We're a university group working on robot picking in greenhouses, and we need a tracked tomato-harvesting robot for our own trials and those of our partner labs. Plan on 20 a year. It drives down an aisle, picks ripe fruit from the row on one side, puts it in a tray on board and moves on. One row per pass is fine. The fruit is about 80 mm across and hangs 0.6 to 1.25 m above the floor, about 550 mm from the aisle's centre line. We want to take each one level, from the front. Allow 0.5 kg at the gripper and a pull of up to 20 N to free a fruit, often with wet skin. The tray must bear 5 kg.

It has to pass a gap 700 mm wide and 1.9 m high, stay under 1.3 m long and 130 kg, and clear hoses 50 mm high. Top speed is 1 m/s, with 10% ramps and turning on the spot at the row's end. It should run 3 hours at an average of 400 W. The aisles have painted lines and RFID tags, which read up to 80 mm above the floor. It's warm and humid in there, and the roof drips.

Students will work beside it, so it must stop within 0.4 m from full speed, by a button on either side or by radio. If it dies in a row, we need to free it and drag it out. We'll change hands and software all the time: give us an ISO 9409-1-31.5-4-M5 tool flange, a screen on a VESA 100 mount and a full-size keyboard on board. The battery and every electric unit must come out without taking the arm off.

The designer's answer:

## What the aisle and the fruit ask for

The coordinates are x along the tracks, y across them and z up from the floor. The row is at y = 550. A level gripper holds the fruit about 215 mm beyond the wrist, so the wrist works 335 mm from the arm's axis, between z = 600 and 1,250.

The load cases are:

- **Arm level and stretched:** 0.5 kg in the fingers.
- **Turning on the spot:** about 120 kg, loaded.
- **Stop from 1 m/s:** the arm may be in any pose.
- **Pull on a fruit:** 20 N, with wet skin.

## Getting a level gripper to the row and back to the tray

| Choice | Option | Result |
|---|---|---|
| Arm | Three slides | The gripper stays level over the tray too, so its 215 mm length knocks into fruit already there |
| | Waist, shoulder, elbow | The gripper's tilt changes with height, so it can't stay level |
| | **Waist and three parallel pitch joints** | Level over the whole band |
| Joint motors | In line with the joint | The elbow is 92 mm over its fork; a 135 mm motor makes it 227 mm |
| | **Parallel, with a belt** | 175 mm over both covers |
| Cameras | On the hand | Their leads cross every joint, and they lose the row while the arm serves the tray |
| | **On a mast** | They keep facing the row |
| Battery | Lifted out upward | The arm's pedestal stands over it |
| | **Lowered out through the belly** | The arm stays on |

The shoulder stands at z = 755, with links of 385 and 340 mm. At 335 mm out, the wrist reaches 755 + √(725² − 335²) = 1,398 mm. The tightest fold is level with the shoulder, where the elbow bends 125° of its 135°. The tray's middle is 656 mm ahead of the arm. With the gripper pointing down, that takes 659 of the 725 mm. The far corners would take 735, so there the gripper must lean out.

## What each axis needs and gets

I estimate 5.7 kg for the upper arm, 2.5 for the forearm and 1.4 for the hand. The shoulder then holds (5.7×0.19 + 2.5×0.56 + 1.4×0.80 + 0.5×0.94)×9.81 = 40 N m.

| Axis | Need, N m | Rated / peak | Drive |
|---|---|---|---|
| Track, each | 11, turning | 18 / 45 | 400 W, right-angle 16:1 |
| Waist | 8, accelerating (2.4 kg m² × 3.5 rad/s²) | 22 / 40 | 100 W, strain wave 100:1 |
| Shoulder | 40 | 54 / 100 | 200 W, belt 1:1, strain wave 120:1 |
| Elbow | 13 | 24 / 40 | 200 W, belt 1:1, strain wave 100:1 |
| Wrist | 2.1 | 7.8 / 12 | 50 W, belt 1:1, strain wave 80:1 |

The shoulder motor gives 0.64×120×0.7 = 54 N m, with 70% assumed for losses. At the elbow the reducer sets the limit, not the motor.

Each pitch joint is a barrel between two fork plates. One plate carries the output hub, which turns in the barrel on a crossed roller bearing. The other carries the input hub, which turns there on a ball bearing and holds the belt-driven shaft. The waist has one crossed roller bearing, 35×95×15. All arm joints have brakes.

## Tracks that turn on the spot

Four road wheels a side put 360 mm of track on the floor. With friction of 0.7, turning takes 0.7×1,177×0.36/4 = 74 N m, or 145 N a track at 510 mm between centres. Rolling, taken as a tenth of the weight, adds 59 N. At the cord's radius of 52.5 mm that makes 11 N m.

From the housing's inner end to the hull's middle there are only 157 mm. An in-line gearbox of 70 and motor of 130 mm would need 200, so the gearbox is right-angled.

The idler's spring is caged at 73 N/mm × 14 mm = 1,020 N. The rated drive loads the idler with about 2×343 = 686 N, so the spring yields only to a stone or above about 27 N m of drive torque. Jack bolts set the track without changing that preload.

## Holding a wet tomato

An M6×1 screw pulls a nut, and links turn two fingers. At 130 N on the nut, each pad presses with 65×18/52 = 22 N. Friction of 0.3 on two pads holds 13 N, less than the 20 N asked. The silicone pads are therefore cupped to a 78 mm fruit, and their lips reach past its widest part. I estimate 25 N in all. The screw's lead angle is about 3°, so it holds without power.

## Seeing the row and the floor

Two stereo cameras stand on end, 486 mm apart, so their 87° field spans the height. At y = 550 they cover about z = 310 to 1,560. Their 58° fields overlap by about 250 mm abeam of the arm, and it picks there.

The tag reader hangs on a 15 mm spacer, 66 mm above the floor. Directly on the hull it would be at 81 mm, out of range. One line camera looks ahead, another behind.

## Materials and processes at 20 a year

No large tooling pays at this volume, so most pieces are cut sheet, sawn profile or machined bar.

| Pieces | Material | Process | What it asks of the shape |
|---|---|---|---|
| Hull | Steel S235, 1.5 to 3 mm | Laser, roll, bend, weld | 2 mm lands for the welds |
| Deck, skirts, hoods | Aluminium 5052 | Laser, bend | Flat patterns |
| Control box | Steel DC01 | Laser, bend | Tub, two ends and a lid on four posts |
| Mast, tray frame | Aluminium 6063 profile | Saw, drill | Screw heads sunk through the slots |
| Barrels, hubs, turret, forearm | Aluminium 6061 | Mill, turn | Round seats and bolt circles |
| Arm plates | Aluminium 6061, 7.9 mm | Laser, mill | One thickness |
| Drive shafts, axles | Stainless 303 | Turn | Steps and keyseats |
| Wheels | Acetal | Turn | Bearings pressed in |
| Arm covers | PA12 | Nylon powder printing | 2 mm walls |
| Finger pads | Silicone | Moulding | Two-plate mould |

Motors, reducers, bearings, tracks, drives, cameras and connectors are bought.

## Leads that survive the bending

The leads run outside the arm. Those of the wrist and gripper are tied to the forearm, pass the elbow near its axis and are clamped to the upper arm. Free loops serve the shoulder and waist and end under saddles on the deck, so no pull reaches the plugs. Two deck connectors carry everything between hull and control box.

## Build order and getting back in

1. Weld and coat the hull, then fit track plates, tensioners, drive units, wheels and tracks.
2. Raise the battery in on its belly plate, and lower in the shelf of electrics.
3. Fit the deck with its pedestal, then the skirts and the bench-built waist.
4. Build the arm from the shoulder outward, and add the finished gripper.
5. Fit the box, tray and mast, then plug in and calibrate.

For service the control box unplugs and lifts off a 210×280 mm hatch over the shelf. The fuses and battery plugs have their own cover. The arm stays on.

A standby battery releases one joint's brake or both tracks' brakes while a button is held. Two tubes across the hull take a tow rope.

## Check against the brief

| Target | Verdict |
|---|---|
| Fruit at 0.6 to 1.25 m, level | Met: up to 1.40 m; at 0.6 m the wrist bends 90° of its 110° |
| 0.5 kg at the gripper | Met: 40 of 54 N m at the shoulder |
| 20 N pull, wet skin | To be tested: 25 N estimated |
| Tray bears 5 kg | To be tested; one layer holds only about eight fruit, or 1.6 kg, so 5 kg of fruit needs a bigger basket |
| Gap 700 mm wide, 1.9 m high | Met: 625 mm over hood and track, 1,708 mm with the arm upright |
| Length under 1.3 m | Met: 1,177 mm from hood to tray |
| Under 130 kg | To be weighed: budget 100 kg, pieces add up to about 114 |
| 50 mm clearance | Met on new tracks: 52 mm under the inner track plates, right beside each track; 62 mm between them. The tracks must be changed before their 6 mm cleats wear by 2. The axle screws sit 30° from the level, with 3 mm of plate under their heads; at 45° the same 3 mm would put the edge at 49 mm, 1 mm too low |
| 1 m/s | Met: 187 rpm gives 1.03 m/s |
| 10% ramp, turning | Met: about 240 N needed uphill, 686 N rated |
| 3 h at 400 W | Met with a new pack: 1,200 of 1,440 Wh; below 83% of its capacity it needs changing |
| Tags within 80 mm | Met: 66 mm |
| Stop in 0.4 m | To be tested: 0.27 m at 2 m/s² leaves 0.13 s to react; the radio's, relay's and drivers' delays are still to be added up |
| Stops on both sides and by radio | Met: near skirt, box's far end, radio receiver; the hand transmitter must still be added to the parts |
| Freed and dragged when dead | To be tested: brake release and tow tubes are there, but the pull it takes is unknown |
| Flange, VESA 100, keyboard | Met, but for the flange's 42 mm neck: the standard's outer register is 40 h8, so it must be turned down |
| Battery and units out, arm on | Met for the battery, the units on the shelf and in the box, and the waist motor. Once the battery is out, a long key reaches the waist motor's screws, about 180 mm above the deck's underside, and it comes down on its 64 mm plate through the deck's 70 mm hole under the pedestal; a 32 mm hole, enough for its lead, would need the arm off. To be tested for the track motors: each slides 74 mm inward off its shaft and, at 278 mm long, fits through the battery's opening of 282×340 mm, but its screws are a long reach from there |
| Humidity and drips | To be tested: gaskets and sealed connectors, but no IP rating for the whole robot. The monitor and keyboard need sealed types, and the heat inside is still to be worked out |

These weak spots all stay open until your answers and the tests below:

- If power fails at speed, only the track brakes and rolling drag stop the robot. Brakes of 0.64 N m would give about 3.4 m/s², and the drag may add up to 1 m/s². I estimate that the rear lifts at 3.6, so the track motors have brakes of half that torque, 0.32 N m: 3.4/2 + 1 = 2.7 m/s², and their 195 N still hold the ramp's 118 N. Downhill that leaves only (195 − 118)/120 = 0.64 m/s², or 0.8 m after a power cut at full speed, so the controller must hold the robot to 0.6 m/s down ramps, which makes 0.28 m. That limit isn't in the model yet, and you have yet to agree to it.
- The hand can't roll or swing sideways by itself, so a stem across the way means moving the robot. If that won't do, the hand needs another joint.
- The joints' ranges reach the mast, hoods and screen. Only the controller keeps the arm out of them. A student could be caught there, so speed and torque limits must be locked in the servo drives, out of the trial software's reach. None is set yet, and the drives list only STO as a safety function, so safety-rated limits need other drives. Their values are still to be found, by measuring the squeeze and checking it against ISO/TS 15066; picking may slow down.

## What comes next

First come the changes named above: the flange's neck, a sealed monitor and keyboard, a radio transmitter, servo drives with safety-rated limits and the speed limit on ramps. The heat inside and the stop's delays must be worked out too. These and all six points below hold up the release.

1. Stop from full speed by each button and by radio. Then cut the power at full speed on the level, and at 0.6 m/s down a ramp.
2. Measure how hard the arm squeezes, and set the servo drives' limits by it.
3. Drive over a 50 mm hose.
4. Try a track motor's way out on the first robot.
5. Test the grip on wet fruit, the tray under 5 kg, the pull when dead and the robot under drips, and weigh it.
6. Get your answers on stems, ramp speed and basket.

design.py (build123d, millimetres) builds the pieces and their assembly, and ends with product, the parts list, where each made piece names the folder of its shop programs. Its other words: bodies: what moves as one, the first standing still; joins: how the copies of a body hold; joints: a tree, each at 0 in the pose drawn; stops: copies that meet at the end of a range; loops: pins that close a linkage; couples: gears, screws, belts and cables; rolls: how it runs on the floor; springs: their two ends; cables: drawn only; order: each copy with the way it comes from, and how far; show: about six seconds of the product at work; along: threaded on before the wire is fixed; carries: the load of its use; yearly: how many are made in a year; spec: the ratings, loads, sizes and flows of such a product; drives: what moves each axis; tools: tool points with their payload; unit: two parts of one bought reducer or screw; tolerances: datums, sizes and fits that matter, by piece. Part 1 of 5:

FILE: design.py
"""Tracked greenhouse tomato picker: a welded hull on two rubber tracks, a four-axis arm with a two-finger gripper
a mast with two camera hoods, a control box and a fruit tray."""

import math
from collections import defaultdict
from contextlib import contextmanager
from functools import cache
from types import SimpleNamespace as Sizes

from build123d import *


# ---------------------------------------------------------------- stock and standard sizes
G18, G16, G14, G11 = 1.21, 1.52, 1.9, 3.04  # sheet gauges
PLATE_5, PLATE_6, PLATE_8 = 4.76, 6.35, 7.94
PITCH = {3: 0.5, 4: 0.7, 5: 0.8, 6: 1.0, 8: 1.25, 10: 1.5}
CLEAR = {3: 3.4, 4: 4.5, 5: 5.5, 6: 6.6, 8: 9.0, 10: 11}
COUNTERBORE = {3: 6.5, 4: 8, 5: 10, 8: 14}
CLINCH_HOLE = {3: 4.2, 4: 5.4, 5: 6.4}
CORE_THREAD = {5: 13, 8: 18}  # depths in the ends of slotted profiles
TIGHT, RUNNING, PILOT_PLAY, LEAD_IN = 0.02, 0.03, 0.04, 0.5
DRIVE_GRIP, THIN_GRIP, ACETAL_GRIP, BUSH_GRIP = 0.012, 0.01, 0.1, 0.06  # interference: 6204 rings, one ring of each thin bearing, the wheels' seats, the guide bushes
REGISTER = 0.01  # the least play of the H7/h6 seats that centre the reducers
PUSH_FIT, RUBBER_GRIP = 0.02, 0.4  # the play of a shaft in a ring that slides on or is bonded; how much a rubber bush is squeezed
BUSH_HOLE, BUSH_BORE = 32, 27  # cable bushes
GROMMET = (3, 11)  # its hole lets the lead's plug through
# Round, keyed connectors: the thread in the panel, the coupling thread, and the lengths behind and before the panel
LEAD_SOCKET, DECK_SOCKET = Sizes(thread=22, coupling=18, back=12, out=12), Sizes(thread=32, coupling=28, back=16, out=36)
PLUG_LONG, PLUG_KNEE, POLE_PITCH, THREAD_PLAY = 32, 16, 7.5, 0.3
PANEL_HOLE = 22.3  # IEC 60947-5-1
SLOT_20 = Sizes(side=20, slot=6.2, lip=1.8, room=11, room_deep=3.4, floor=5.6, deep=6.1, core=4.2, screw=5, nut=3.2,
                leg=28, wall=3, hole=17, wide=18)  # 20 profile, slot 6, with its slot nut and corner bracket
SLOT_30 = Sizes(side=30, slot=8.2, lip=2.2, room=16.5, room_deep=5, floor=8.5, deep=9, core=6.8, screw=6, nut=5,
                leg=35, wall=4.5, hole=22, wide=28)  # 30 profile, slot 8

# ---------------------------------------------------------------- running gear
TRACK_Y, TRACK_WIDE, BELT_THICK = 255, 100, 8
CLEAT_HIGH, CLEAT_FOOT, CLEAT_TOP, CLEAT_LONG, CLEATS = 6, 10, 8, 97, 80
LUG_HIGH, LUG_FOOT, LUG_TOP, LUG_WIDE = 12, 30, 16, 19.4  # drive and guide lugs
LACING, LACING_HOOKS, LACING_AFTER = (9, 2.4), 12, 10  # the splice, and the cleat that it follows
ROAD_D, END_D, END_Z, IDLER_X, SPROCKET_X = 108, 97, 174, -318, 300
ROAD_Z = CLEAT_HIGH + BELT_THICK + ROAD_D / 2
ROAD_MIDDLE, ROAD_PITCH = -9, 120
ROAD_X = [ROAD_MIDDLE + ROAD_PITCH * (k - 1.5) for k in range(4)]
WHEEL_Y, WHEEL_WIDE, WHEEL_EDGE = 214, 84, 3
GROOVE_WIDE, GROOVE_DEEP = 21, 15
GROOVE_Z = TRACK_Y - WHEEL_Y - GROOVE_WIDE / 2
WHEEL_BEARING, WHEEL_BEARING_Z = (15, 35, 11), (5, 57)  # 6202
AXLE_SPIGOT, AXLE_FLANGE, AXLE_CIRCLE, WHEEL_RECESS = (14, 6), (40, 8.3), 29, (41, 3)  # flange and recess form a labyrinth
CAP_D, CAP_THICK, CAP_CIRCLE = 62, 4, 48
ROAD_TURN, IDLER_TURN = (50, 50, 25, 0), 45
SPROCKET_WIDE, SPROCKET_RECESS, TEETH, TOOTH_GAP = 78, 20, 8, [(56, 20.8, 3.5), (32, 6.5, 3.5)]
TRACK_PLATE_LONG, TRACK_PLATE_Z, TRACK_PLATE_SCREW_Z = 412, (52, 144), 130  # the lower edge clears hoses 50 high
OUTER_PLATE_Y, OUTER_PLATE_X, OUTER_PLATE_Z, OUTER_PLATE_TOE = 283, (-252, 222), (140, 202), (198, 118)
GUIDE_X, SPACER_X, SPACER_D = (-174, 68), 177, 25
SLIDER_HIGH, SLIDER_LONG, SLIDER_LUG, SLIDER_GAP, RECOIL = 60, 62, 75, 0.5, 8  # tensioner
GUIDE_ROD, ROD_CLEAR, GUIDE_BUSH, GUIDE_BLOCK, GUIDE_SCREWS = (19.05, 350), 19.5, (19.2, 22.225), (25.4, 50.8), 30
SPRING, SPRING_WASHER, ROD_PIN = Sizes(wire=6, outer=34, coils=8, free=96, fitted=82), (21, 37, 3), (6, 35)  # caged at 1,020 N
JACK_AT, JACK_LONG, JACK_POCKET, JACK_BACK = [(17, 17), (-17, -17)], 70, 3, 22  # the bolts take up 12, and back off 22 to fit a track
DRIVE_BEARING, DRIVE_BEARING_Z = (20, 47, 14), (-37, -2)  # 6204
DRIVE_D, DRIVE_LONG, DRIVE_PILOT, DRIVE_NOSE, DRIVE_CIRCLE = 88, 40, 60, 12, 74
GEARBOX, KEY, KEY_Z, KEY_SEAT = (80, 70), (6, 40), (-75, 66), 3.5  # keys to DIN 6885
SHAFT_WASHER, BEARING_SPACER, END_PLAY = (32, 6), (20.2, 26), 0.2  # the spacer and the play

# ---------------------------------------------------------------- hull and body
HULL_Y, HULL_R = 200, 68
HULL_IN, BELLY_Z, SHOULDER_OF_HULL = HULL_Y - G11, END_Z - HULL_R, END_Z + HULL_R
FLOOR_Z = BELLY_Z + G16
TOW_BAR, TOW_X, TOW_Z, TOW_EAR = (22.225, 1.6), (-272, 252), 80, 18  # tubes in ears of the sides take a jack, a sling or a tow rope
TOWER_X, WELD_LAND = (-212, 282), 2  # the hull rises to the deck between its end walls
WALL_FLANGE, WALL_SCREW, WALL_SCREW_Y = 24, 13, (-104, -77, 77, 104)
LUG_X, LUG_OUT, LUG_SCREW, SKIRT_LUG_X = (-95, 80), 26, 16, 52  # lugs for the deck and for the skirts' lower edges
DECK_Z = 435
UNDER_DECK = DECK_Z - PLATE_6
BODY_X, BODY_Y, BODY_R, SKIRT_Z, SPONSON_Z = (-240, 325), 268, 70, 322, 325
DECK_TAIL, DECK_CORNER = -358, 72
SKIRT_BRACKET_X, SKIRT_BRACKET = [-141 + 108 * k for k in range(4)], (38.1, 36)
SKIRT_SCREWS = [(0, -9.6), (-11, -29.6), (11, -29.6)]
BRACKET_SCREWS = [(-9, 24), (9, 24)]
PANEL_Z, RESET_X, STOP_Z, STOP_ANGLE = 362, -86, 405, 27
LEGEND, LEGEND_Z = (38, 8, 1), 342
ISOLATOR_X, SOCKET_X, SONAR_Y, ANTENNA_AT = -30, 160, 130, (-175, 178)
SIDE_BUSH_X = 60
BATTERY, BATTERY_X, CRADLE_HIGH, STRAP_WIDE, STRAP_SCREWS = (210, 330, 170), -90, 30, 36, (256, 18)
STRAP_PAD, STRAP_SPAN, STRAP_LONG = (190, 30, 7), 230, 276  # the pad as it is squeezed from 10
BELLY_HATCH, BELLY_PLATE, BELLY_SCREWS = (282, 340), (322, 382), [(200, 362), (304, 180)]  # the battery comes out downward
HATCH = Sizes(name="Hatch", opening=(210, 280), at=(155, 0), screws=200)  # over every screw of the drivers' shelf; the box unplugs and lifts off it
SERVICE = Sizes(name="Service", opening=(80, 174), at=(-20, 105), screws=130)  # on the open deck, over the fuses and the battery's plugs
HATCH_RIM, GASKET, GASKET_SQUEEZED = 13, 3, 2
FUSE_SHELF, FUSE_SHELF_Z = (92, 100, 25), 305
SHELF_X, SHELF_Z, SHELF_LONG, SHELF_FLANGE = HATCH.at[0], 262, 216, 20
SHELF_GAP, SHELF_LUG_X = 6, (85, 190)  # it stands off the sides, on four lugs that lie clear of the drive units' way in
READER_X, READER, READER_SPACER, READER_SCREWS = 118, (80, 80, 25), 15, (60, 60)
LINE_CAMERA_X, LINE_CAMERA_SCREWS, TAIL_BUSH = -332, [(0, -14), (0, 14)], (-290, 110)
FRONT_CAMERA_Z, FRONT_GROMMET_Y = 290, 40  # the leading line camera sees the floor ahead of the tray; the one under the tail serves in reverse
MONITOR, MONITOR_BACK, MONITOR_Z, VESA = (400, 245, 30), -315, 592, 100  # VESA 100
STAND_WIDE, STAND_FOOT, STAND_SCREWS = 130, 55, [(35, -45), (35, 45)]

# Electric units: length, width, height, and their places on the two shelves and on the box's floor
ON_SHELF = {"Track driver": ((98, 67, 25), [(52, -128), (52, 128)]), "Safety relay": ((99, 45, 70), [(52, -45)]),
            "Radio stop": ((80, 50, 30), [(52, 45)]), "Converter": ((96, 70, 35), [(-52, -128), (-52, 128)]),
            "Contactor": ((66, 44, 58), [(-52, -62), (-52, 0)]), "Precharge module": ((80, 30, 32), [(-52, 60)])}
FUSES = {name: ((80, 30, 32), [(0, 22 + 31 * k)]) for k, name in enumerate(("Charge fuse holder", "Branch fuse holder", "Fuse holder"))}
IN_BOX = {"Computer": ((170, 110, 60), [(10, -100)]), "Fuse block": ((118, 36, 36), [(38, -21)]),
          "Servo drive": ((118, 34, 76), [(38, 20 + 40 * k) for k in range(4)]), "Standby battery": ((76, 60, 70), [(-62, -4)])}
UNITS, UNIT_EAR, FUSE_PITCH = ON_SHELF | FUSES | IN_BOX, (12, 3), 15

# ---------------------------------------------------------------- control box and tray
BOX, BOX_X, MOUNT_HIGH, MOUNT_D, MOUNTS = (231, 420, 178), 155.5, 20, 25, (150, 334)
BOX_Z = DECK_Z + MOUNT_HIGH
BOX_IN = BOX[1] / 2 - G18
BOX_POSTS = (BOX[0] - SLOT_20.side, 2 * BOX_IN - SLOT_20.side)
BOX_POST_LONG = BOX[2] - G16 - G18
END_SCREW_Z, LID_SCREW, LID_FLANGE = (11, 166), (0, 167), 18
LID_SEAL, BOX_STOP_AT = (6, 8), (72, 145)  # the seal as it is squeezed from 11; the stop button stands 600 above the floor
BRAKE_SWITCHES = {"Brake selector": (-72, 145), "Brake button": (-72, 100)}  # on the box's back
DECK_SOCKETS, FLOOR_HOLE = {"power": (-32, -176), "signal": (32, -176)}, 36  # they stand up through the box's floor
FLOOR_VENTS, FLOOR_VENTS_AT = (26, 4, 7, 14), (-90, -102)  # length, width, pitch and count
WALL_SOCKETS = {"camera 1": (-166, 114), "camera 2": (-166, 80), "lamp 1": (-132, 114), "lamp 2": (-132, 80), "video": (144, 95), "monitor": (76, 95),
                "line camera": (110, 101), "keyboard": (172, 76)}  # in the wall that faces the arm
ARM_SOCKETS = {"gripper": (-100, 104), "shoulder": (-70, 138), "wrist": (-40, 104), "elbow": (-10, 138)}  # for angled plugs
DECK_CLIP_X, DECK_CLIP_Y = -34, (-85, -25)  # two saddles take the pull of the arm's loops
FAN, FAN_AT, FAN_SCREWS, FAN_FILTER = (80, 25), (0, 110), 71.5, (92, 16)
IO_BOARD, IO_BOARD_AT, IO_BOARD_SCREWS, STANDOFF = (64, 90), (-70, 85), (56, 82), 8
IO_SOCKETS = {"supply": (0, -37), "computer": (-22, -26), "reader": (22, -26), "sonar 1": (-22, -14), "sonar 2": (22, -14), "sonar 3": (-22, -2),
              "sonar 4": (22, -2), "gripper": (-22, 10), "monitor": (22, 10), "stop loop": (-24.5, 21),
              "lamp 1": (-14, 37), "lamp 2": (0, 37), "fan": (14, 37)}
KEYBOARD, KEYBOARD_AT, KEY_PITCH, KEYBOARD_SCREWS = (134, 440, 9), (14, 12), 19, [(0, -150), (0, 150)]
RAIL_Z, RAIL_LONG, TRAY_BAR_X = 138, 364, (121, 354)
BASKET, BASKET_RIM, BASKET_WINDOW, LINER = (211, 340, 44), 14, (180, 28), 2  # the liner is a flat mat
FRUIT, FRUIT_AT = (78, 66), [(-62, 116), (22, 58), (-46, 6), (52, -42), (-14, -110)]

# ---------------------------------------------------------------- mast
MAST_X, MAST_Y, LEG_X, POST_X, BEAM_LONG, BEAM_Z, HOOD_Z = -146, -214, 87, 185, 470, 745, 1065
SIGN_WIDE, SIGN_Z, SIGN_SCREW_Z = (208, 412), (474, 801), (486, 789)
HOOD = [(119, 0), (-4, 0), (-30, 25), (-30, 97), (-7, 119), (110, 119), (211, 56)]  # open between its ends
HOOD_WIDE, HOOD_SEAM, HOOD_SLOT_X, POST_GAP = 212, 39, 9, 14
TAB_WIDE, TAB_HIGH, TAB_OUT, TAB_SCREW_Z, HOOD_SCREWS = 82, 105, 60, (-78, -30), [(58, -25), (58, 25)]
# Both cameras stand on end and look square at the row at +y, so that their wide field spans its height and their narrow fields overlap abeam of the arm
CAMERA_TILT, CHEEK_WINDOW = 8, (72, 106)
CAMERA_FOOT, CAMERA_FACE, CAMERA_WIDE, CAMERA_SCREWS = (-36, 62), 87, 64, 45
CAMERA, CAMERA_BASE, CAMERA_S, LAMP, LAMP_ASIDE = (90, 25, 25), 50, 55, (90, 16, 22), 23

# ---------------------------------------------------------------- arm
ARM_X, WAIST_TURN, SHOULDER_Z, UPPER_ARM, FOREARM = -148, 10, 755, 385, 340
FORK_GAP, INPUT_BEARING, INPUT_SPIGOT, INPUT_PROUD = 1, (8, 16, 5), 24, 7.5  # 688
PULLEY_TEETH, PULLEY_LIFT, PULLEY_WIDE, BELT_WIDE, BELT_COVER_HIGH, COVER_WALL = 20, 2.6, 12, 9, 19, 2
WAVE_SOCKET, WAVE_WEB, FLEX_BOSS, SERVO_PLUG = 9, 2, 4, (16, 14, 10)
# Servo flanges and strain wave component sets have their catalogues' main sizes, and are ordered with these threads, holes and hubs
SERVO_200 = Sizes(side=60, long=135, pilot=50, circle=70, screw=5, shaft=14, flat=6, out=24, corner=11)
SERVO_100 = Sizes(side=40, long=114, pilot=30, circle=46, screw=3, shaft=8, flat=3.5, out=25, corner=7)
SERVO_50 = Sizes(side=40, long=100, pilot=30, circle=46, screw=3, shaft=8, flat=3.5, out=24, corner=7)
WAVE_25 = Sizes(d=85, circle=75, thick=10, screws=12, fix=4, cup=63, long=37, boss=40, bore=20, out_circle=30, outs=8, screw=6, pin=4, pin_circle=34)
WAVE_17 = Sizes(d=60, circle=54, thick=6.5, screws=12, fix=3, cup=44, long=32.5, boss=27, bore=10, out_circle=19, outs=6, screw=5, pin=3, pin_circle=21.5)
WAVE_14 = Sizes(d=50, circle=44, thick=6, screws=6, fix=3, cup=36, long=28.5, boss=23, bore=11, out_circle=17, outs=6, screw=3, pin=None)
FLEX_PIN_LONG, FLEX_PIN_PLAY, HUB_PIN = 8, 0.1, (4, 14)  # dowels carry what the screws' grip would not when the brakes fall in
OUTPUT_SCREWS = {3: (10, 14), 5: (12, 16), 6: (16, 20)}  # class 12.9: the lengths through the flexspline and through the fork plate
# A pitch joint has its axis along z, its belt toward +z, its motor toward -y and the barrel's pad toward +y.
SHOULDER = Sizes(name="Shoulder", d=100, half=37, pad=(70, 64), wave=WAVE_25, mouth=22.5, ratio=120, waist=68,
                 roller=(50, 80, 13), ball=(70, 90, 10), seal=(55, 85, 8), hub_circle=40, spigot=16, input=(38, 4), nose=27,
                 servo=SERVO_200, motor=125, pitch=5, belt_cover=(36, 16), cover=(80, 88, 26, 118), outlet=1)
ELBOW = Sizes(name="Elbow", d=78, half=37, pad=(56, 40), wave=WAVE_17, mouth=22.5, ratio=100, waist=47,
              roller=(35, 60, 10), ball=(50, 65, 7), seal=(42, 62, 7), hub_circle=27, spigot=16, input=(38, 4), nose=27,
              servo=SERVO_200, motor=95, pitch=5, belt_cover=(36, 16), cover=(80, 84, 20, 64), outlet=-1)
WRIST = Sizes(name="Wrist", d=66, half=27, pad=(50, 33), wave=WAVE_14, mouth=15.5, ratio=80, waist=38.5,
              roller=(25, 41, 8), ball=(45, 58, 7), seal=(30, 42, 5), hub_circle=19, spigot=10, input=(34, 3), nose=20,
              servo=SERVO_50, motor=63, pitch=3, belt_cover=(24, 13), cover=(54, 56, 12, 54), outlet=-1)
JOINTS = (SHOULDER, ELBOW, WRIST)
COVER_EAR, EAR_ASIDE = (12, 5), 16  # of the motor covers; a key reaches their screws beside the gland
COVER_GLAND = Sizes(thread=16, back=7, out=18, nut=(22, 4))  # it clamps a motor's lead in the cover
SEAL_RAMP, SEAL_STEP = 25, {30: 2.5, 42: 3.5, 55: 4}  # a seal's lead-in to ISO 6194-1: its angle, and how much smaller it starts
WAVE_WASHER = Sizes(bore=51, d=57.5, thick=0.5, waves=4, room=1.5, pressed=0.2)  # the wrist's ball bearing floats on it
FOOT, FOOT_SCREWS, FOOT_PILOT, BARREL_FILLET = (126, 12), (112, 48), 20, 7
ARM_WIDE, WEB_Z, WEB_SCREW_Z = 80, (55, 301), (68, 172, 240)
CLIP, CLIP_EAR, CLIP_SCREWS, CLIP_LEADS = (40, 10, 11), 3, 30, {5: -5.5, 8: 3}  # its grooves by their leads' diameters
CLIP_X, CLIP_Z, TIE_Z, TIE_LEADS = -16, (105, 255), 30, (165, 210)  # the tie holds two leads at these angles
FOREARM_D, FOREARM_FLANGE, FOREARM_CIRCLE, FOREARM_BORE = (53, 46), (72, 8), 62, (42, 20)
FOREARM_TOP_CIRCLE, FOREARM_SPIGOT, FOREARM_HOLLOW, FOREARM_DRILLED = 37, 26, 120, (40, 178)
WRIST_WIDE, WRIST_HOUSING, WRIST_POCKET, WRIST_WALL_X = 60, (-103, -38), (42, -85), (-25.5, 25.5)
WRIST_SCREWS, WRIST_SUNK = [(x, y) for x in WRIST_WALL_X for y in (-46, -96)], 3.2
WRIST_PINS = list(zip(WRIST_WALL_X, (-58, -84)))  # dowels keep both hubs in line
NECK_D, NECK_BLEND = 42, 2.286
FLANGE_H, FLANGE_CIRCLE, FLANGE_PILOT, FLANGE_PIN = 50, 31.5, 20, 5  # ISO 9409-1-31.5-4-M5
CASE, CASE_Y, CASE_SCREWS, BOARD, BOARD_LIFT = (56, 40, 20), -70, [(-21.5, 0), (21.5, 0)], (51, 35, 1.6), 3
CASE_STUB = (10, 8)
CASE_GASKET, CASE_RIM, CASE_SUNK, SEALING_WASHER = (3, 1.5), 1, 6, (3.2, 6, 0.5)  # the foam's width and thickness; the rim squeezes it to 1
CASE_SLOT, CASE_LEAD_Z, CASE_FLANGE = 8, 13.5, (11, 1)  # grommets slide into the case's slots
COUPLER, COUPLERS = (8, 36), {"Motor": ((-70, -42, -2), (-5, 0, 4)), "Encoder": ((-46, -43, -6), (-1, 0, 1))}  # in the gripper's leads, from the wrist's axis
RING, RING_CIRCLE, PEDESTAL_TUBE = (140, 70), 120, (88.9, 3.2)
WAIST_BEARING, WAIST_CIRCLES, WAIST_HOLES = (35, 95, 15), (45, 83), 8  # RU66
WAIST_D, WAIST_FLANGE, MOTOR_PLATE, MOTOR_PLATE_CIRCLE = 104, 10, (64, 6), 56
TURRET_D, TURRET_HIGH, TURRET_ACCESS = 146, 15, (9, 14)
WAIST_RANGE, LIMIT_ANGLE, LIMIT_R, LIMIT_Z = 170, 157.5, 63, -21  # two pins meet 1 degree past each end of the range
LIMIT_PINS, BUFFER = ((8, 40), (8, 32)), (12, 12)  # in the turret and in the housing, and the rubber sleeve on the second
TURRET_Z = SHOULDER_Z - SHOULDER.pad[1] - TURRET_HIGH
WAIST_FLOOR = -WAIST_BEARING[2] - 2 - WAVE_17.long  # below the turret's seat, as the next two
WAIST_MOTOR = WAIST_FLOOR + WAVE_SOCKET - SERVO_100.out
WAIST_SEAT = WAIST_MOTOR + 3
PEDESTAL_TUBE_LONG = TURRET_Z + WAIST_SEAT - DECK_Z - 2 * PLATE_8

# ---------------------------------------------------------------- gripper: heights from the top of its body
ADAPTER, GRIP_BODY, GRIP_GAP, GRIP_GROOVES = (64, 58, 8), (54, 44, 52), 38, (4, 1.5, 14)
GRIP_FOOT, GRIP_SCREWS = (58, 4), (28, 51)  # its screws stand outside the cheeks, so the gripper comes off whole
GRIP_DOWEL, GRIP_DOWELS = (3, 8), [(-22, 12), (22, 12)]
EAR, CHEEK_SCREWS = (17, 18), [(-21.5, 12), (21.5, 12)]
CHEEK = [(27, 0), (27, 10, 4), (51, 47, 4), (37, 70, 4)]
PIVOT, FINGER_OPEN, FINGER_HUB, LEVER, LEVER_ANGLE = (38, 52), 35, 7, 18, 100
FINGER_FACE, FINGER_BACK = [(-FINGER_HUB, 50, 10), (-12, 65)], [(-6, 66, 3), (0, 52, 10)]  # the tips' hook
LEVER_WIDE, LINK, LINK_END, NUT_PIN_X, NUT, STROKE, GRIP_PIN = 28, 26, 5, 11, (32, 12), 15, 5
PAD_WIDE, PAD_ENDS, PAD_HIGH, PAD_CUP = 30, (24, 62), 17.5, (-48.5, 43)  # the middle of the fruit that the cup fits
GRIP_MOTOR, GRIP_MOTOR_SCREWS, GRIP_ROOF, GRIP_BORE = (22, 42), [(0, -8), (0, 8)], 4, 32  # the leads lie beside the motor
GRIP_TERMINAL = (15, 6, 7)  # reach, width and height of the block where the encoder's and the motor's leads end
GRIP_OUTLETS = (-11, -44)
PALM_WIDE, PALM_TOP, PALM_PINS, THRUST_BEARING, THRUST_SUNK = 14, 66, [(0, 54), (0, 61)], (4, 9, 4), 0.3  # F4-9M
LEVER_PIN = (PIVOT[0] + LEVER * math.cos(math.radians(90 - FINGER_OPEN + LEVER_ANGLE)),
             PIVOT[1] + LEVER * math.sin(math.radians(90 - FINGER_OPEN + LEVER_ANGLE)))
NUT_Z = LEVER_PIN[1] - math.sqrt(LINK ** 2 - (LEVER_PIN[0] - NUT_PIN_X) ** 2)
PALM_Z = (NUT_Z + NUT[1] / 2, PALM_TOP)

UP, DOWN, EAST, WEST, NORTH, SOUTH = (0, 0, 1), (0, 0, -1), (1, 0, 0), (-1, 0, 0), (0, 1, 0), (0, -1, 0)
FROM_BASE = (Align.CENTER, Align.CENTER, Align.MIN)


# ---------------------------------------------------------------- features
def polar(r, angle):
    return r * math.cos(math.radians(angle)), r * math.sin(math.radians(angle))


def ring_of(count, d, start=0):
    return [polar(d / 2, start + 360 * k / count) for k in range(count)]


def corners(w, h, x=0, y=0):
    return [(x + a * w / 2, y + b * h / 2) for a in (-1, 1) for b in (-1, 1)]


def level(z, points):
    return [(x, y, z) for x, y in points]


def outline(points):
    """A face through (x, y) corners; a third number rounds that corner."""
    with BuildSketch() as sketch:
        Polygon(*[p[:2] for p in points], align=None)
        for x, y, r in [p for p in points if len(p) > 2]:
            fillet(sketch.vertices().sort_by_distance((x, y, 0))[0], r)
    return sketch.sketch


def folded(path, t, r):
    """The section of a bent sheet, t thick to the left of the path, with inner radius r."""
    ways = [(Vector(b) - Vector(a)).normalized() for a, b in zip(path, path[1:])]
    right, left = [], []
    for point, a, b in zip(path, ways[:1] + ways, ways + ways[-1:]):
        other = Vector(point) + Vector(-a.Y - b.Y, a.X + b.X) * (t / (1 + a.dot(b)))
        turn = a.cross(b).Z
        radii = [(), ()] if abs(turn) < 1e-6 else [(r + t,), (r,)] if turn > 0 else [(r,), (r + t,)]
        right.append((*point, *radii[0]))
        left.append((other.X, other.Y, *radii[1]))
    return outline(right + left[::-1])


def prism(sketch, plane, start, end, mode=Mode.ADD):
    extrude(plane.offset(start) * sketch, end - start, dir=plane.z_dir, mode=mode)


def turned(*points, mode=Mode.ADD):
    """Revolves (diameter, z) corners about z; a third number chamfers that corner."""
    flat, section = [Vector(p[0] / 2, p[1]) for p in points], []
    for k, point in enumerate(points):
        ends = [flat[k] + (flat[n % len(flat)] - flat[k]).normalized() * point[2] for n in (k - 1, k + 1)] if len(point) > 2 else [flat[k]]
        section += [(v.X, v.Y) for v in ends]
    revolve(Plane.XZ * outline(section), Axis.Z, mode=mode)


def block(x, y, z, mode=Mode.ADD):
    """A box between two values of each coordinate."""
    with Locations((sum(x) / 2, sum(y) / 2, sum(z) / 2)):
        Box(abs(x[1] - x[0]), abs(y[1] - y[0]), abs(z[1] - z[0]), mode=mode)


def span(size, middle=0):
    return middle - size / 2, middle + size / 2


def posts(points, way, d, long, mode=Mode.ADD):
    with Locations(*[Plane(p, z_dir=way).location for p in points]):
        Cylinder(d / 2, long, align=FROM_BASE, mode=mode)


def drilled(points, way, d, depth):
    posts(points, way, d, depth, Mode.SUBTRACT)


def tapped(points, way, d, depth):
    """Blind threads, with the tap drill two pitches deeper."""
    drilled(points, way, d, depth)
    drilled(points, way, round(d - PITCH[d] + 0.01, 1), depth + 2 * PITCH[d])


def counterbored(points, way, d, depth, sunk):
    drilled(points, way, CLEAR[d], depth)
    drilled(points, way, COUNTERBORE[d], sunk)


def countersunk(points, way, d, depth):
    """For ISO 10642 heads."""
    drilled(points, way, CLEAR[d], depth)
    with Locations(*[Plane(p, z_dir=way).location for p in points]):
        Cone(1.12 * d, CLEAR[d] / 2, 1.12 * d - CLEAR[d] / 2, align=FROM_BASE, mode=Mode.SUBTRACT)


def lead_in(point, way, d):
    with Locations(Plane(point, z_dir=way).location):
        Cone(d / 2 + LEAD_IN, d / 2, LEAD_IN, align=FROM_BASE, mode=Mode.SUBTRACT)


def pierced(points, d):
    """Round holes in the sketch at hand."""
    with Locations(*points):
        Circle(d / 2, mode=Mode.SUBTRACT)


# ---------------------------------------------------------------- standard parts
@cache
def make_screw(name):
    standard, size = name.split()
    d, long = map(int, size[1:].split("x"))
    tip, key = min(0.12 * d, 0.6), {3: 2.5, 4: 3, 5: 4, 6: 5, 8: 6, 10: 8}[d]
    shank = [(0, -long), (d, -long, tip)]
    with BuildPart() as part:
        if standard == "ISO4762":
            head, top = {3: 5.5, 4: 7, 5: 8.5, 6: 10, 8: 13}[d], d
            turned(*shank, (d, 0), (head, 0), (head, top, 0.1 * d), (0, top))
        elif standard == "ISO7380":
            head, top, key = {3: 5.7, 4: 7.6, 5: 9.5, 6: 10.5, 8: 14}[d], 0.55 * d, 0.62 * d
            turned(*shank, (d, 0), (head, 0), (head, 0.15 * top), (0.78 * head, 0.62 * top), (0.44 * head, top), (0, top))
        elif standard == "ISO10642":
            top, key = 0, 0.62 * d
            turned(*shank, (d, -0.62 * d), (2.24 * d, 0), (0, 0))
        elif standard == "ISO4017":
            turned(*shank, (d, 0), (0, 0))
            with BuildSketch():
                RegularPolygon({8: 13}[d] / 2, 6, major_radius=False)
            extrude(amount={8: 5.3}[d])
            return part.part
        else:
            top, key = 0, d / 2
            turned(*shank, (d, 0), (0, 0))
        with BuildSketch(Plane.XY.offset(top)):
            RegularPolygon(key / 2, 6, major_radius=False)
        extrude(amount=-0.42 * d, mode=Mode.SUBTRACT)
    return part.part


def make_nut():
    """ISO 4032 M8."""
    with BuildPart() as part:
        with BuildSketch():
            RegularPolygon(6.5, 6, major_radius=False)
            pierced([(0, 0)], 8)
        extrude(amount=6.8)
    return part.part


def make_clinch_nut(d):
    body, high = {4: (7.9, 2), 5: (8.7, 2)}[d]
    with BuildPart() as part:
        turned((d, -0.9), (CLINCH_HOLE[d], -0.9), (CLINCH_HOLE[d], 0), (body, 0), (body, high), (d, high))
    return part.part


def make_ring(bore, d, high):
    """A washer, spacer, standoff or nut."""
    with BuildPart() as part:
        turned((bore, 0), (d, 0), (d, high), (bore, high))
    return part.part


def make_dowel(d, long):
    with BuildPart() as part:
        turned((0, 0), (d, 0, 0.1 * d), (d, long, 0.1 * d), (0, long))
    return part.part


def make_inner_ring(bearing):
    bore, d, wide = bearing
    return make_ring(bore, bore + 0.32 * (d - bore), wide)


def make_outer_ring(bearing):
    bore, d, wide = bearing
    inside = bore + 0.32 * (d - bore) + 0.3
    with BuildPart() as part:
        turned((inside, 0), (d, 0, 0.3), (d, wide, 0.3), (inside, wide))
    return part.part


def make_shaft_seal(seal):
    bore, d, wide = seal
    with BuildPart() as part:
        turned((bore, 0), (d, 0), (d, wide), (d - 3, wide), (d - 3, 1.5), (bore + 3, 1.5), (bore + 3, wide - 1), (bore, wide - 1))
    return part.part


def make_key():
    with BuildPart() as part:
        with BuildSketch():
            SlotOverall(KEY[1], KEY[0])
        extrude(amount=KEY[0])
    return part.part


def make_bush(bore, hole):
    """A rubber bush or grommet, which is squeezed into its hole."""
    with BuildPart() as part:
        turned((bore, -7), (hole + RUBBER_GRIP, -7, 0.5), (hole + RUBBER_GRIP, 0), (hole + 4, 0), (hole + 4, 2, 1), (bore, 2, 0.8) if bore else (0, 2))
    return part.part


def make_socket(s):
    """The panel's face is z = 0. Its contacts and key are not drawn"""
    flange, well = s.thread + 6, s.coupling - 4
    with BuildPart() as part:
        turned((0, -s.back), (s.thread, -s.back, 0.5), (s.thread, 0), (flange, 0), (flange, 3, 0.7), (s.coupling, 3), (s.coupling, s.out, 0.5),
               (well, s.out), (well, s.out - 6), (0, s.out - 6))
    return part.part


def make_plug(s, angled=False):
    """Its socket's mouth is z = 0. A threaded ring locks it, and a nut clamps its lead; the ring is drawn in one with it"""
    ring, body, nut = s.coupling + 6, s.coupling + 2, s.coupling - 1
    rim = [(0, 0), (s.coupling, 0), (s.coupling, -8, 0.5), (ring, -8, 0.7), (ring, 5, 0.7), (body, 5)]
    with BuildPart() as part:
        if angled:
            turned(*rim, (body, PLUG_KNEE + body / 2, 3), (0, PLUG_KNEE + body / 2))
            posts([(0, 0, PLUG_KNEE)], EAST, nut, PLUG_LONG)
        else:
            turned(*rim, (body, PLUG_LONG - 10, 0.7), (nut, PLUG_LONG - 10), (nut, PLUG_LONG, 1), (0, PLUG_LONG))
    return part.part


def make_cover_gland(lead):
    """The cover's face is z = 0. Its dome nut draws the rubber insert down on the lead."""
    g, bore = COVER_GLAND, lead - RUBBER_GRIP
    with BuildPart() as part:
        with BuildSketch():
            RegularPolygon(g.nut[0] / 2, 6)
        extrude(amount=g.nut[1])
        turned((0, -g.back), (g.thread, -g.back, 0.5), (g.thread, 6), (g.thread + 3, 6), (g.thread + 3, g.out, 3), (0, g.out))
        drilled([(0, 0, g.out)], DOWN, bore, g.out + g.back)
    return part.part


def make_coupler():
    """A plug and a socket, screwed together in the run of a lead."""
    d, long = COUPLER
    half = [(GROMMET[0], long / 2), (d - 3, long / 2), (d - 1, long / 2 - 6), (d - 1, 4), (d, 4)]
    with BuildPart() as part:
        turned(*half, *[(a, -z) for a, z in half[::-1]])
    return part.part


def make_wave_washer():
    """It is drawn into the barrel's shoulder and the bearing's outer ring, between which it presses."""
    w = WAVE_WASHER
    rise, angles = (w.room + w.pressed - w.thick) / 2, range(0, 360, 10)
    rims = [Spline([(*polar(d / 2, a), rise * (1 - math.cos(math.radians(w.waves * a))) - w.pressed / 2) for a in angles], periodic=True) for d in (w.bore, w.d)]
    with BuildPart() as part:
        add(Solid.extrude(Face.make_surface_from_curves(*[rim.edge() for rim in rims]), (0, 0, w.thick)))
    return part.part


def profile_section(s):
    half = s.side / 2
    slot = [(s.slot / 2, half + 1), (s.slot / 2, half - s.lip), (s.room / 2, half - s.lip), (s.room / 2, half - s.room_deep), (s.floor / 2, half - s.deep)]
    with BuildSketch() as sketch:
        RectangleRounded(s.side, s.side, 0.075 * s.side)
        with PolarLocations(0, 4):
            Polygon(*slot[::-1], *[(-x, y) for x, y in slot], align=None, mode=Mode.SUBTRACT)
        Circle(s.core / 2, mode=Mode.SUBTRACT)
    return sketch.sketch


def make_slot_nut(s):
    """Its origin lies on the profile's face, with the slot along x."""
    side = [(s.room / 2 - 0.4, -s.lip), (s.room / 2 - 0.4, 0.2 - s.room_deep), (s.room / 2 - 0.6 - s.lip - s.nut + s.room_deep, -s.lip - s.nut)]
    with BuildPart() as part:
        prism(outline(side + [(-y, z) for y, z in side[::-1]]), Plane.YZ, -s.screw, s.screw)
        drilled([(0, 0, 0)], DOWN, s.screw, s.deep)
    return part.part


def make_corner_bracket(s):
    with BuildPart() as part:
        prism(outline([(0, 0, 1), (s.leg, 0), (s.leg, s.wall), (s.wall, s.leg), (0, s.leg)]), Plane.XZ, *span(s.wide))
        block((s.wall, s.leg), span(s.wide - 5), (s.wall, s.leg), Mode.SUBTRACT)
        drilled([(s.hole, 0, 0)], UP, CLEAR[s.screw], s.wall)
        drilled([(0, 0, s.hole)], EAST, CLEAR[s.screw], s.wall)
    return part.part


# ---------------------------------------------------------------- tracks
TRACK_WHEELS = [(SPROCKET_X, END_Z, END_D / 2), (IDLER_X, END_Z, END_D / 2), (ROAD_X[0], ROAD_Z, ROAD_D / 2), (ROAD_X[-1], ROAD_Z, ROAD_D / 2)]


def tangent(a, b):
    """The outward direction of the run that leaves wheel a for wheel b, anticlockwise."""
    return math.degrees(math.atan2(b[1] - a[1], b[0] - a[0]) - math.acos((a[2] - b[2]) / math.dist(a[:2], b[:2])))


def wrap(wheels, out):
    """The face inside a band that lies out beyond these (x, y, radius) wheels."""
    with BuildSketch() as sketch:
        with BuildLine():
            for before, wheel, after in zip(wheels[-1:] + wheels, wheels, wheels[1:] + wheels[:1]):
                start, end = tangent(before, wheel), tangent(wheel, after)
                arc = CenterArc(wheel[:2], wheel[2] + out, start, (end - start) % 360)
                Line(arc @ 1, Vector(after[:2]) + Vector(polar(after[2] + out, end)))
        make_face()
    return sketch.sketch


@cache
def track_stations():
    """A place on the track's cord line for each cleat: x, z and the outward direction."""
    runs, wheels = [], TRACK_WHEELS
    for before, wheel, after in zip(wheels[-1:] + wheels, wheels, wheels[1:] + wheels[:1]):
        start, r = tangent(before, wheel), wheel[2] + BELT_THICK / 2
        turn = (tangent(wheel, after) - start) % 360
        straight = math.sqrt(math.dist(wheel[:2], after[:2]) ** 2 - (wheel[2] - after[2]) ** 2)
        runs.append((wheel, r, start, math.radians(turn) * r, straight))
    pitch, stations, s = sum(arc + straight for *_, arc, straight in runs) / CLEATS, [], 0
    for wheel, r, start, arc, straight in runs:
        while s < arc + straight and len(stations) < CLEATS:
            angle = start + math.degrees(min(s, arc) / r)
            point = Vector(wheel[:2]) + Vector(polar(r, angle)) + Vector(polar(max(s - arc, 0), angle + 90))
            stations.append((point.X, point.Y, angle))
            s += pitch
        s -= arc + straight
    return stations


def make_track():
    root, tip = -BELT_THICK / 2, -BELT_THICK / 2 - LUG_HIGH
    lug = outline([(0, -LUG_FOOT / 2), (0, LUG_FOOT / 2), (root, LUG_FOOT / 2), (tip, LUG_TOP / 2), (tip, -LUG_TOP / 2), (root, -LUG_FOOT / 2)])
    with BuildPart() as part:
        prism(wrap(TRACK_WHEELS, BELT_THICK) - wrap(TRACK_WHEELS, 0), Plane.XY, *span(TRACK_WIDE))
        lugs = Sketch([Pos(x, z) * Rot(0, 0, angle) * lug.face() for x, z, angle in track_stations()[::2]])
        prism(lugs, Plane.XY, *span(LUG_WIDE))
    return part.part


def make_track_cleat():
    with BuildPart() as part:
        section = [(-CLEAT_FOOT / 2, 0), (CLEAT_FOOT / 2, 0), (CLEAT_TOP / 2, CLEAT_HIGH), (-CLEAT_TOP / 2, CLEAT_HIGH)]
        prism(outline(section), Plane.YZ, *span(CLEAT_LONG))
    return part.part


def make_track_lacing():
    """Steel hooks on both ends of the belt, and the pin through them."""
    wide, high = LACING
    with BuildPart() as part:
        posts([(-CLEAT_LONG / 2, 0, high / 2)], EAST, high - 0.4, CLEAT_LONG)
        with BuildSketch():
            with GridLocations(CLEAT_LONG / LACING_HOOKS, 0, LACING_HOOKS, 1):
                RectangleRounded(CLEAT_LONG / LACING_HOOKS - 2, wide, 1)
        extrude(amount=high)
    return part.part


def tread(d, wide):
    """The corners of a wheel's rim, with the groove for the track's lugs."""
    root, far = d - 2 * GROOVE_DEEP, GROOVE_Z + GROOVE_WIDE
    return [(d, 0, WHEEL_EDGE), (d, GROOVE_Z), (root, GROOVE_Z), (root, far), (d, far), (d, wide, WHEEL_EDGE)]


def make_wheel(d):
    seat, (inner, outer) = WHEEL_BEARING[1] - ACETAL_GRIP, WHEEL_BEARING_Z
    cap_z, inner, (recess, deep) = WHEEL_WIDE - CAP_THICK, inner + WHEEL_BEARING[2], WHEEL_RECESS
    with BuildPart() as part:
        turned((seat, deep, LEAD_IN), (recess, deep), (recess, 0), *tread(d, WHEEL_WIDE), (CAP_D, WHEEL_WIDE, LEAD_IN), (CAP_D, cap_z), (seat, cap_z, LEAD_IN),
               (seat, outer), (30, outer), (30, inner), (seat, inner))
        tapped(level(cap_z, ring_of(4, CAP_CIRCLE)), DOWN, 4, 14)
    return part.part


def make_hub_cap():
    d, reach = CAP_D - 0.6, WHEEL_BEARING_Z[1] + WHEEL_BEARING[2] - WHEEL_WIDE + CAP_THICK + 0.3
    spigot = WHEEL_BEARING[1] - 0.3
    with BuildPart() as part:
        turned((0, -2), (27, -2), (27, reach), (spigot, reach, LEAD_IN), (spigot, 0), (d, 0), (d, CAP_THICK, 1), (0, CAP_THICK))
        drilled(level(0, ring_of(4, CAP_CIRCLE)), UP, CLEAR[4], CAP_THICK)
    return part.part


AXLE_SHOULDER = WHEEL_Y + WHEEL_BEARING_Z[0] - HULL_Y - PLATE_8
AXLE_LONG = WHEEL_Y + WHEEL_BEARING_Z[1] + WHEEL_BEARING[2] + END_PLAY - HULL_Y - PLATE_8
AXLE_SCREWS = [polar(AXLE_CIRCLE / 2, angle) for angle in (30, 150, 210, 330)]  # nearer the level, which leaves 3 of the track plate under their heads


def make_stub_axle():
    d, spigot, (flange, thick) = WHEEL_BEARING[0] - PUSH_FIT, AXLE_SPIGOT[0] - PILOT_PLAY, AXLE_FLANGE
    with BuildPart() as part:
        turned((0, -AXLE_SPIGOT[1]), (spigot, -AXLE_SPIGOT[1], LEAD_IN), (spigot, 0), (flange, 0, 0.3), (flange, thick, 0.3), (20, thick),
               (20, AXLE_SHOULDER), (d, AXLE_SHOULDER), (d, AXLE_LONG, LEAD_IN), (0, AXLE_LONG))
        drilled(level(0, AXLE_SCREWS), UP, 5, thick)
        tapped([(0, 0, AXLE_LONG)], DOWN, 6, 13)
    return part.part


def axle_seat(x, y):
    """In the plate at hand: the spigot's hole and the flange's screws."""
    drilled([(x, y, 0)], UP, AXLE_SPIGOT[0], PLATE_8)
    countersunk([(x + a, y + b, 0) for a, b in AXLE_SCREWS], UP, 5, PLATE_8)


SPROCKET_SPLIT, KEYWAY = GROOVE_Z + GROOVE_WIDE, DRIVE_BEARING[0] / 2 + 2.8


def tooth_gap():
    return Rot(0, 0, 180 / TEETH) * outline(TOOTH_GAP + [(x, -y, r) for x, y, r in TOOTH_GAP[::-1]])


def make_sprocket():
    """The track's lugs run in the gaps between its teeth."""
    d, recess = DRIVE_BEARING[0], 56
    with BuildPart() as part:
        turned((recess, 0, LEAD_IN), (END_D, 0, WHEEL_EDGE), (END_D, SPROCKET_SPLIT), (d, SPROCKET_SPLIT, LEAD_IN), (d, SPROCKET_RECESS, LEAD_IN),
               (recess, SPROCKET_RECESS))
        gap = tooth_gap()
        with BuildSketch(Plane.XY.offset(GROOVE_Z)):
            with PolarLocations(0, TEETH):
                add(gap)
        extrude(amount=GROOVE_WIDE, mode=Mode.SUBTRACT)
        block((0, KEYWAY), span(KEY[0]), (0, SPROCKET_SPLIT), Mode.SUBTRACT)
    return part.part


def make_sprocket_flange():
    d, wide = DRIVE_BEARING[0], SPROCKET_WIDE - SPROCKET_SPLIT
    with BuildPart() as part:
        turned((d, 0, LEAD_IN), (END_D, 0, LEAD_IN), (END_D, wide, WHEEL_EDGE), (d, wide, LEAD_IN))
        block((0, KEYWAY), span(KEY[0]), (0, wide), Mode.SUBTRACT)
    return part.part


def make_drive_housing():
    """The outer bearing locates the shaft; the inner one stands just off its shoulder."""
    seat, (inner, outer) = DRIVE_BEARING[1] - DRIVE_GRIP, DRIVE_BEARING_Z
    shoulder = inner + DRIVE_BEARING[2] + END_PLAY
    with BuildPart() as part:
        turned((DRIVE_PILOT, -DRIVE_LONG, LEAD_IN), (DRIVE_D, -DRIVE_LONG, 1), (DRIVE_D, 0, 1), (DRIVE_PILOT, 0), (DRIVE_PILOT, DRIVE_NOSE, 1),
               (seat, DRIVE_NOSE, LEAD_IN), (seat, outer), (41, outer), (41, shoulder), (seat, shoulder),
               (seat, inner, LEAD_IN), (DRIVE_PILOT, inner))
        tapped(level(0, ring_of(4, DRIVE_CIRCLE)), DOWN, 6, 15)
        tapped(level(-DRIVE_LONG, ring_of(4, DRIVE_CIRCLE, 45)), UP, 6, 12)
    return part.part


BEARING_SPACER_LONG = DRIVE_BEARING_Z[1] - DRIVE_BEARING_Z[0] - DRIVE_BEARING[2]


def make_bearing_spacer():
    """It carries the end screw's pull from one inner ring to the other, past the balls."""
    (bore, d), long = BEARING_SPACER, BEARING_SPACER_LONG
    with BuildPart() as part:
        turned((bore, 0, 0.3), (d, 0, 0.3), (d, long, 0.3), (bore, long, 0.3))
    return part.part


SPROCKET_SEAT = WHEEL_Y + SPROCKET_RECESS - HULL_IN
SHAFT_ENDS = (-DRIVE_LONG - GEARBOX[1] - 1, WHEEL_Y + SPROCKET_WIDE - HULL_IN)


def make_drive_shaft():
    d, low, high = DRIVE_BEARING[0], SHAFT_ENDS[0] + 0.5, SHAFT_ENDS[1] - 0.5
    slip, seat = d - PILOT_PLAY, d + DRIVE_GRIP
    with BuildPart() as part:
        turned((0, low), (slip, low, LEAD_IN), (slip, DRIVE_BEARING_Z[0] - 1), (seat, DRIVE_BEARING_Z[0]), (seat, DRIVE_NOSE), (27, DRIVE_NOSE, LEAD_IN),
               (27, SPROCKET_SEAT, LEAD_IN), (slip, SPROCKET_SEAT), (slip, high, LEAD_IN), (0, high))
        with BuildSketch(Plane.YZ.offset(d / 2 - KEY_SEAT)):
            with Locations(*[(0, z) for z in KEY_Z]):
                SlotOverall(KEY[1], KEY[0], rotation=90)
        extrude(amount=KEY[0], mode=Mode.SUBTRACT)
        tapped([(0, 0, low)], UP, 8, 16)
        tapped([(0, 0, high)], DOWN, 8, 16)
    return part.part


def make_shaft_washer():
    d, thick = SHAFT_WASHER
    with BuildPart() as part:
        turned((0, 0), (d, 0, 0.3), (d, thick, 2), (0, thick))
        countersunk([(0, 0, thick)], DOWN, 8, thick)
    return part.part


def make_track_motor():
    side, high = GEARBOX
    middle = -DRIVE_LONG - high / 2
    with BuildPart() as part:
        with BuildSketch(Plane.XY.offset(-DRIVE_LONG)):
            RectangleRounded(side, side, 10)
        extrude(amount=-high)
        posts([(0, 0, -DRIVE_LONG)], UP, DRIVE_PILOT - PILOT_PLAY, 2.5)
        posts([(-side / 2, 0, middle)], WEST, 64, 60)
        with BuildSketch(Plane.YZ.offset(-100)):
            with Locations((0, middle)):
                RectangleRounded(60, 60, 8)
        extrude(amount=-130)
        block((-238, -230), span(24), span(36, middle))
        drilled([(0, 0, 0)], DOWN, 28.4, 150)
        drilled(level(0, ring_of(4, DRIVE_CIRCLE, 45)), DOWN, CLEAR[6], 150)
    return part.part


def make_track_motor_output():
    d, ends = DRIVE_BEARING[0], (SHAFT_ENDS[0], DRIVE_BEARING_Z[0])
    with BuildPart() as part:
        turned((d, ends[0]), (28, ends[0]), (28, ends[1]), (d, ends[1], LEAD_IN))
        block((0, KEYWAY), span(KEY[0]), ends, Mode.SUBTRACT)
    return part.part


def make_inner_track_plate():
    (x0, x1), (z0, z1), wheels = span(TRACK_PLATE_LONG), TRACK_PLATE_Z, [x - ROAD_MIDDLE for x in ROAD_X]
    with BuildPart() as part:
        with BuildSketch():
            add(outline([(x0, z0, 12), (x1, z0, 12), (x1, z1, 6), (x0, z1, 6)]))
            pierced([(x, TRACK_PLATE_SCREW_Z) for x in wheels], 8)
            pierced([(x + ROAD_PITCH / 2, ROAD_Z + 12) for x in wheels[:-1]], 44)
        extrude(amount=PLATE_8)
        for x in wheels:
            axle_seat(x, ROAD_Z)
    return part.part


def make_outer_track_plate():
    (x0, x1), (z0, z1), (toe_x, toe_z) = OUTER_PLATE_X, OUTER_PLATE_Z, OUTER_PLATE_TOE
    with BuildPart() as part:
        with BuildSketch():
            add(outline([(x0, z0, 8), (toe_x - 16, z0, 10), (toe_x + 6, toe_z, 4), (x1, toe_z, 4), (x1, z1, 8), (x0, z1, 8)]))
            pierced([(x, END_Z) for x in (*GUIDE_X, SPACER_X)], CLEAR[8])
        extrude(amount=PLATE_5)
    return part.part


SPACER_LONG = OUTER_PLATE_Y - HULL_Y


def make_plate_spacer():
    with BuildPart() as part:
        turned((0, 0), (SPACER_D, 0, LEAD_IN), (SPACER_D, SPACER_LONG, LEAD_IN), (0, SPACER_LONG))
        tapped([(0, 0, 0)], UP, 8, 15)
        tapped([(0, 0, SPACER_LONG)], DOWN, 8, 15)
    return part.part


# ---------------------------------------------------------------- tensioner
# The idler's slider is fast to a rod that lies in the track's middle plane and runs in two blocks. The spring is caged on the rod, between a
# washer and the abutment. Two jack bolts push the whole cage and so set the track; the spring yields only to a stone, or near the drive's peak.
ROD_OUT, ROD_X = TRACK_Y - HULL_Y, IDLER_X + SLIDER_LONG
ABUTMENT_X = GUIDE_X[1] - GUIDE_BLOCK[0] - JACK_BACK

SPRING_X = ABUTMENT_X - GUIDE_BLOCK[0] / 2 - SPRING.fitted
ROD_PIN_X = (SPRING_X - SPRING_WASHER[2] - ROD_PIN[0] / 2, ABUTMENT_X - RECOIL / 2)


def make_idler_slider():
    with BuildPart() as part:
        prism(folded([(-SLIDER_HIGH / 2, 0), (SLIDER_LONG, 0), (SLIDER_LONG, SLIDER_LUG)], PLATE_8, 10), Plane.XZ, *span(SLIDER_HIGH))
        axle_seat(0, 0)
        countersunk([(SLIDER_LONG - PLATE_8, 0, ROD_OUT)], EAST, 10, PLATE_8)
    return part.part


def make_guide_rod():
    d, long = GUIDE_ROD
    with BuildPart() as part:
        posts([(0, 0, 0)], EAST, d, long)
        tapped([(0, 0, 0)], EAST, 10, 24)
        drilled([(x - ROD_X, 0, d / 2) for x in ROD_PIN_X], DOWN, ROD_PIN[0] - TIGHT, d)
    return part.part


def make_guide_block():
    """It also carries the outer track plate."""
    (long, high), out = GUIDE_BLOCK, ROD_OUT + SLIDER_GAP
    with BuildPart() as part:
        Box(long, high, SPACER_LONG, align=FROM_BASE)
        drilled([(-long / 2, 0, out)], EAST, GUIDE_BUSH[1], long)
        drilled([(-long / 2, y, out + z) for y, z in JACK_AT], EAST, 8, long)
        tapped([(0, y, 0) for y in span(GUIDE_SCREWS)], UP, 8, 15)
        drilled([(0, 0, SPACER_LONG)], DOWN, 8, SPACER_LONG - out)
    return part.part


def make_guide_bush():
    bore, seat = GUIDE_BUSH
    return make_ring(bore, seat + BUSH_GRIP, GUIDE_BLOCK[0])


def make_tension_spring():
    return make_ring(SPRING.outer - 2 * SPRING.wire, SPRING.outer, SPRING.fitted)


def make_abutment():
    """The rod's second pin lies in its cross hole, whose two sides are the ends of the recoil."""
    long, side = GUIDE_BLOCK
    with BuildPart() as part:
        Box(long, side, side)
        drilled([(-long / 2, 0, 0)], EAST, ROD_CLEAR, long)
        drilled([(0, 0, side / 2)], DOWN, ROD_PIN[0] + RECOIL, side)
        drilled([(long / 2, y, z) for y, z in JACK_AT], WEST, CLEAR[8], JACK_POCKET)
    return part.part


# ---------------------------------------------------------------- hull
HULL_SCREWS = [(x, z) for x in GUIDE_X for z in span(GUIDE_SCREWS, END_Z)] + [(SPACER_X, END_Z)]
BELLY_SCREW_AT = [point for pitches in BELLY_SCREWS for point in corners(*pitches)]
SHELF_SCREWS = [(x - SHELF_X, y) for x in SHELF_LUG_X for y in span(2 * (HULL_IN - LUG_SCREW))]


def make_hull_side():
    r, (x0, x1) = HULL_R + WELD_LAND, (TOWER_X[0] - WELD_LAND, TOWER_X[1] + WELD_LAND)
    with BuildPart() as part:
        with BuildSketch():
            with Locations(((IDLER_X + SPROCKET_X) / 2, END_Z)):
                SlotCenterToCenter(SPROCKET_X - IDLER_X, 2 * r)
            add(outline([(x0, END_Z), (x1, END_Z), (x1, UNDER_DECK), (x0, UNDER_DECK)]))
            for x in TOW_X:
                add(wrap([(x, TOW_Z, TOW_EAR), (x + TOW_EAR, BELLY_Z + TOW_EAR, TOW_EAR), (x - TOW_EAR, BELLY_Z + TOW_EAR, TOW_EAR)], 0))
            pierced([(x, TOW_Z) for x in TOW_X], round(TOW_BAR[0] + 0.4, 1))
            pierced([(SPROCKET_X, END_Z)], DRIVE_PILOT + 0.3)
            pierced([(SPROCKET_X + x, END_Z + z) for x, z in ring_of(4, DRIVE_CIRCLE)], CLEAR[6])
            pierced(HULL_SCREWS + [(x, TRACK_PLATE_SCREW_Z) for x in ROAD_X], CLEAR[8])
            pierced([(SIDE_BUSH_X, PANEL_Z)], BUSH_HOLE)
        extrude(amount=G11)
    return part.part


def make_hull_shell():
    with BuildPart() as part:
        with BuildSketch() as section:
            with Locations(((IDLER_X + SPROCKET_X) / 2, HULL_R)):
                SlotCenterToCenter(SPROCKET_X - IDLER_X, 2 * HULL_R)
                SlotCenterToCenter(SPROCKET_X - IDLER_X, 2 * (HULL_R - G16), mode=Mode.SUBTRACT)
            with Locations((sum(TOWER_X) / 2, 2 * HULL_R)):
                Rectangle(TOWER_X[1] - TOWER_X[0] - 2 * G14, 10, mode=Mode.SUBTRACT)
        extrude(Plane.XZ * section.sketch, HULL_IN, both=True)
        with BuildSketch() as hatch:
            with Locations((BATTERY_X, 0)):
                RectangleRounded(*BELLY_HATCH, 8)
        extrude(hatch.sketch, G16, mode=Mode.SUBTRACT)
        drilled([(BATTERY_X + x, y, 0) for x, y in BELLY_SCREW_AT], UP, CLINCH_HOLE[5], G16)
        drilled(level(0, corners(*READER_SCREWS, READER_X)), UP, CLEAR[5], G16)
        drilled([(READER_X, 0, 0)], UP, GROMMET[1], G16)
    return part.part


def make_tow_bar():
    d, wall = TOW_BAR
    return make_ring(d - 2 * wall, d, 2 * HULL_Y)


def make_end_wall(camera):
    high = UNDER_DECK - SHOULDER_OF_HULL
    with BuildPart() as part:
        prism(folded([(0, 0), (0, high - G14), (WALL_FLANGE, high - G14)], G14, 2), Plane.XZ, *span(2 * HULL_IN))
        drilled([(WALL_SCREW, y, high) for y in WALL_SCREW_Y], DOWN, CLINCH_HOLE[5], G14)
        drilled([(0, 0, PANEL_Z - SHOULDER_OF_HULL)], WEST, BUSH_HOLE, G14)
        if camera:
            drilled([(0, y, FRONT_CAMERA_Z - SHOULDER_OF_HULL) for _, y in LINE_CAMERA_SCREWS], WEST, CLEAR[4], G14)
            drilled([(0, FRONT_GROMMET_Y, FRONT_CAMERA_Z - SHOULDER_OF_HULL)], WEST, GROMMET[1], G14)
    return part.part


def make_deck_lug():
    with BuildPart() as part:
        prism(folded([(LUG_OUT, 0), (0, 0), (0, -LUG_OUT)], G14, 2), Plane.XZ, *span(40))
        drilled([(LUG_SCREW, 0, 0)], DOWN, CLINCH_HOLE[5], G14)
    return part.part


def make_sponson():
    """The floor of the body where it overhangs a track."""
    gap = G16 + 0.6
    x0, x1, y, r = BODY_X[0] + gap, BODY_X[1] - gap, BODY_Y - gap, BODY_R - gap
    a, b = TOWER_X[0] - WELD_LAND - 0.2, TOWER_X[1] + WELD_LAND + 0.2
    with BuildPart() as part:
        prism(outline([(x0, 0.3), (a, 0.3), (a, HULL_Y), (b, HULL_Y), (b, 0.3), (x1, 0.3), (x1, y, r), (x0, y, r)]), Plane.XY, *span(G16))
    return part.part


def make_battery():
    long, wide, high = BATTERY
    with BuildPart() as part:
        Box(long, wide, high, align=FROM_BASE)
        chamfer(part.edges(), 3)
        block((65, 95), span(64, 56), (high, high + 16))
        block((35, 55), span(30, 56), (high, high + 10))
    return part.part


def make_belly_plate():
    with BuildPart() as part:
        with BuildSketch():
            RectangleRounded(*BELLY_PLATE, 10)
            pierced(BELLY_SCREW_AT, CLEAR[6])
            pierced(corners(*STRAP_SCREWS), CLEAR[5])
        extrude(amount=-G11)
    return part.part
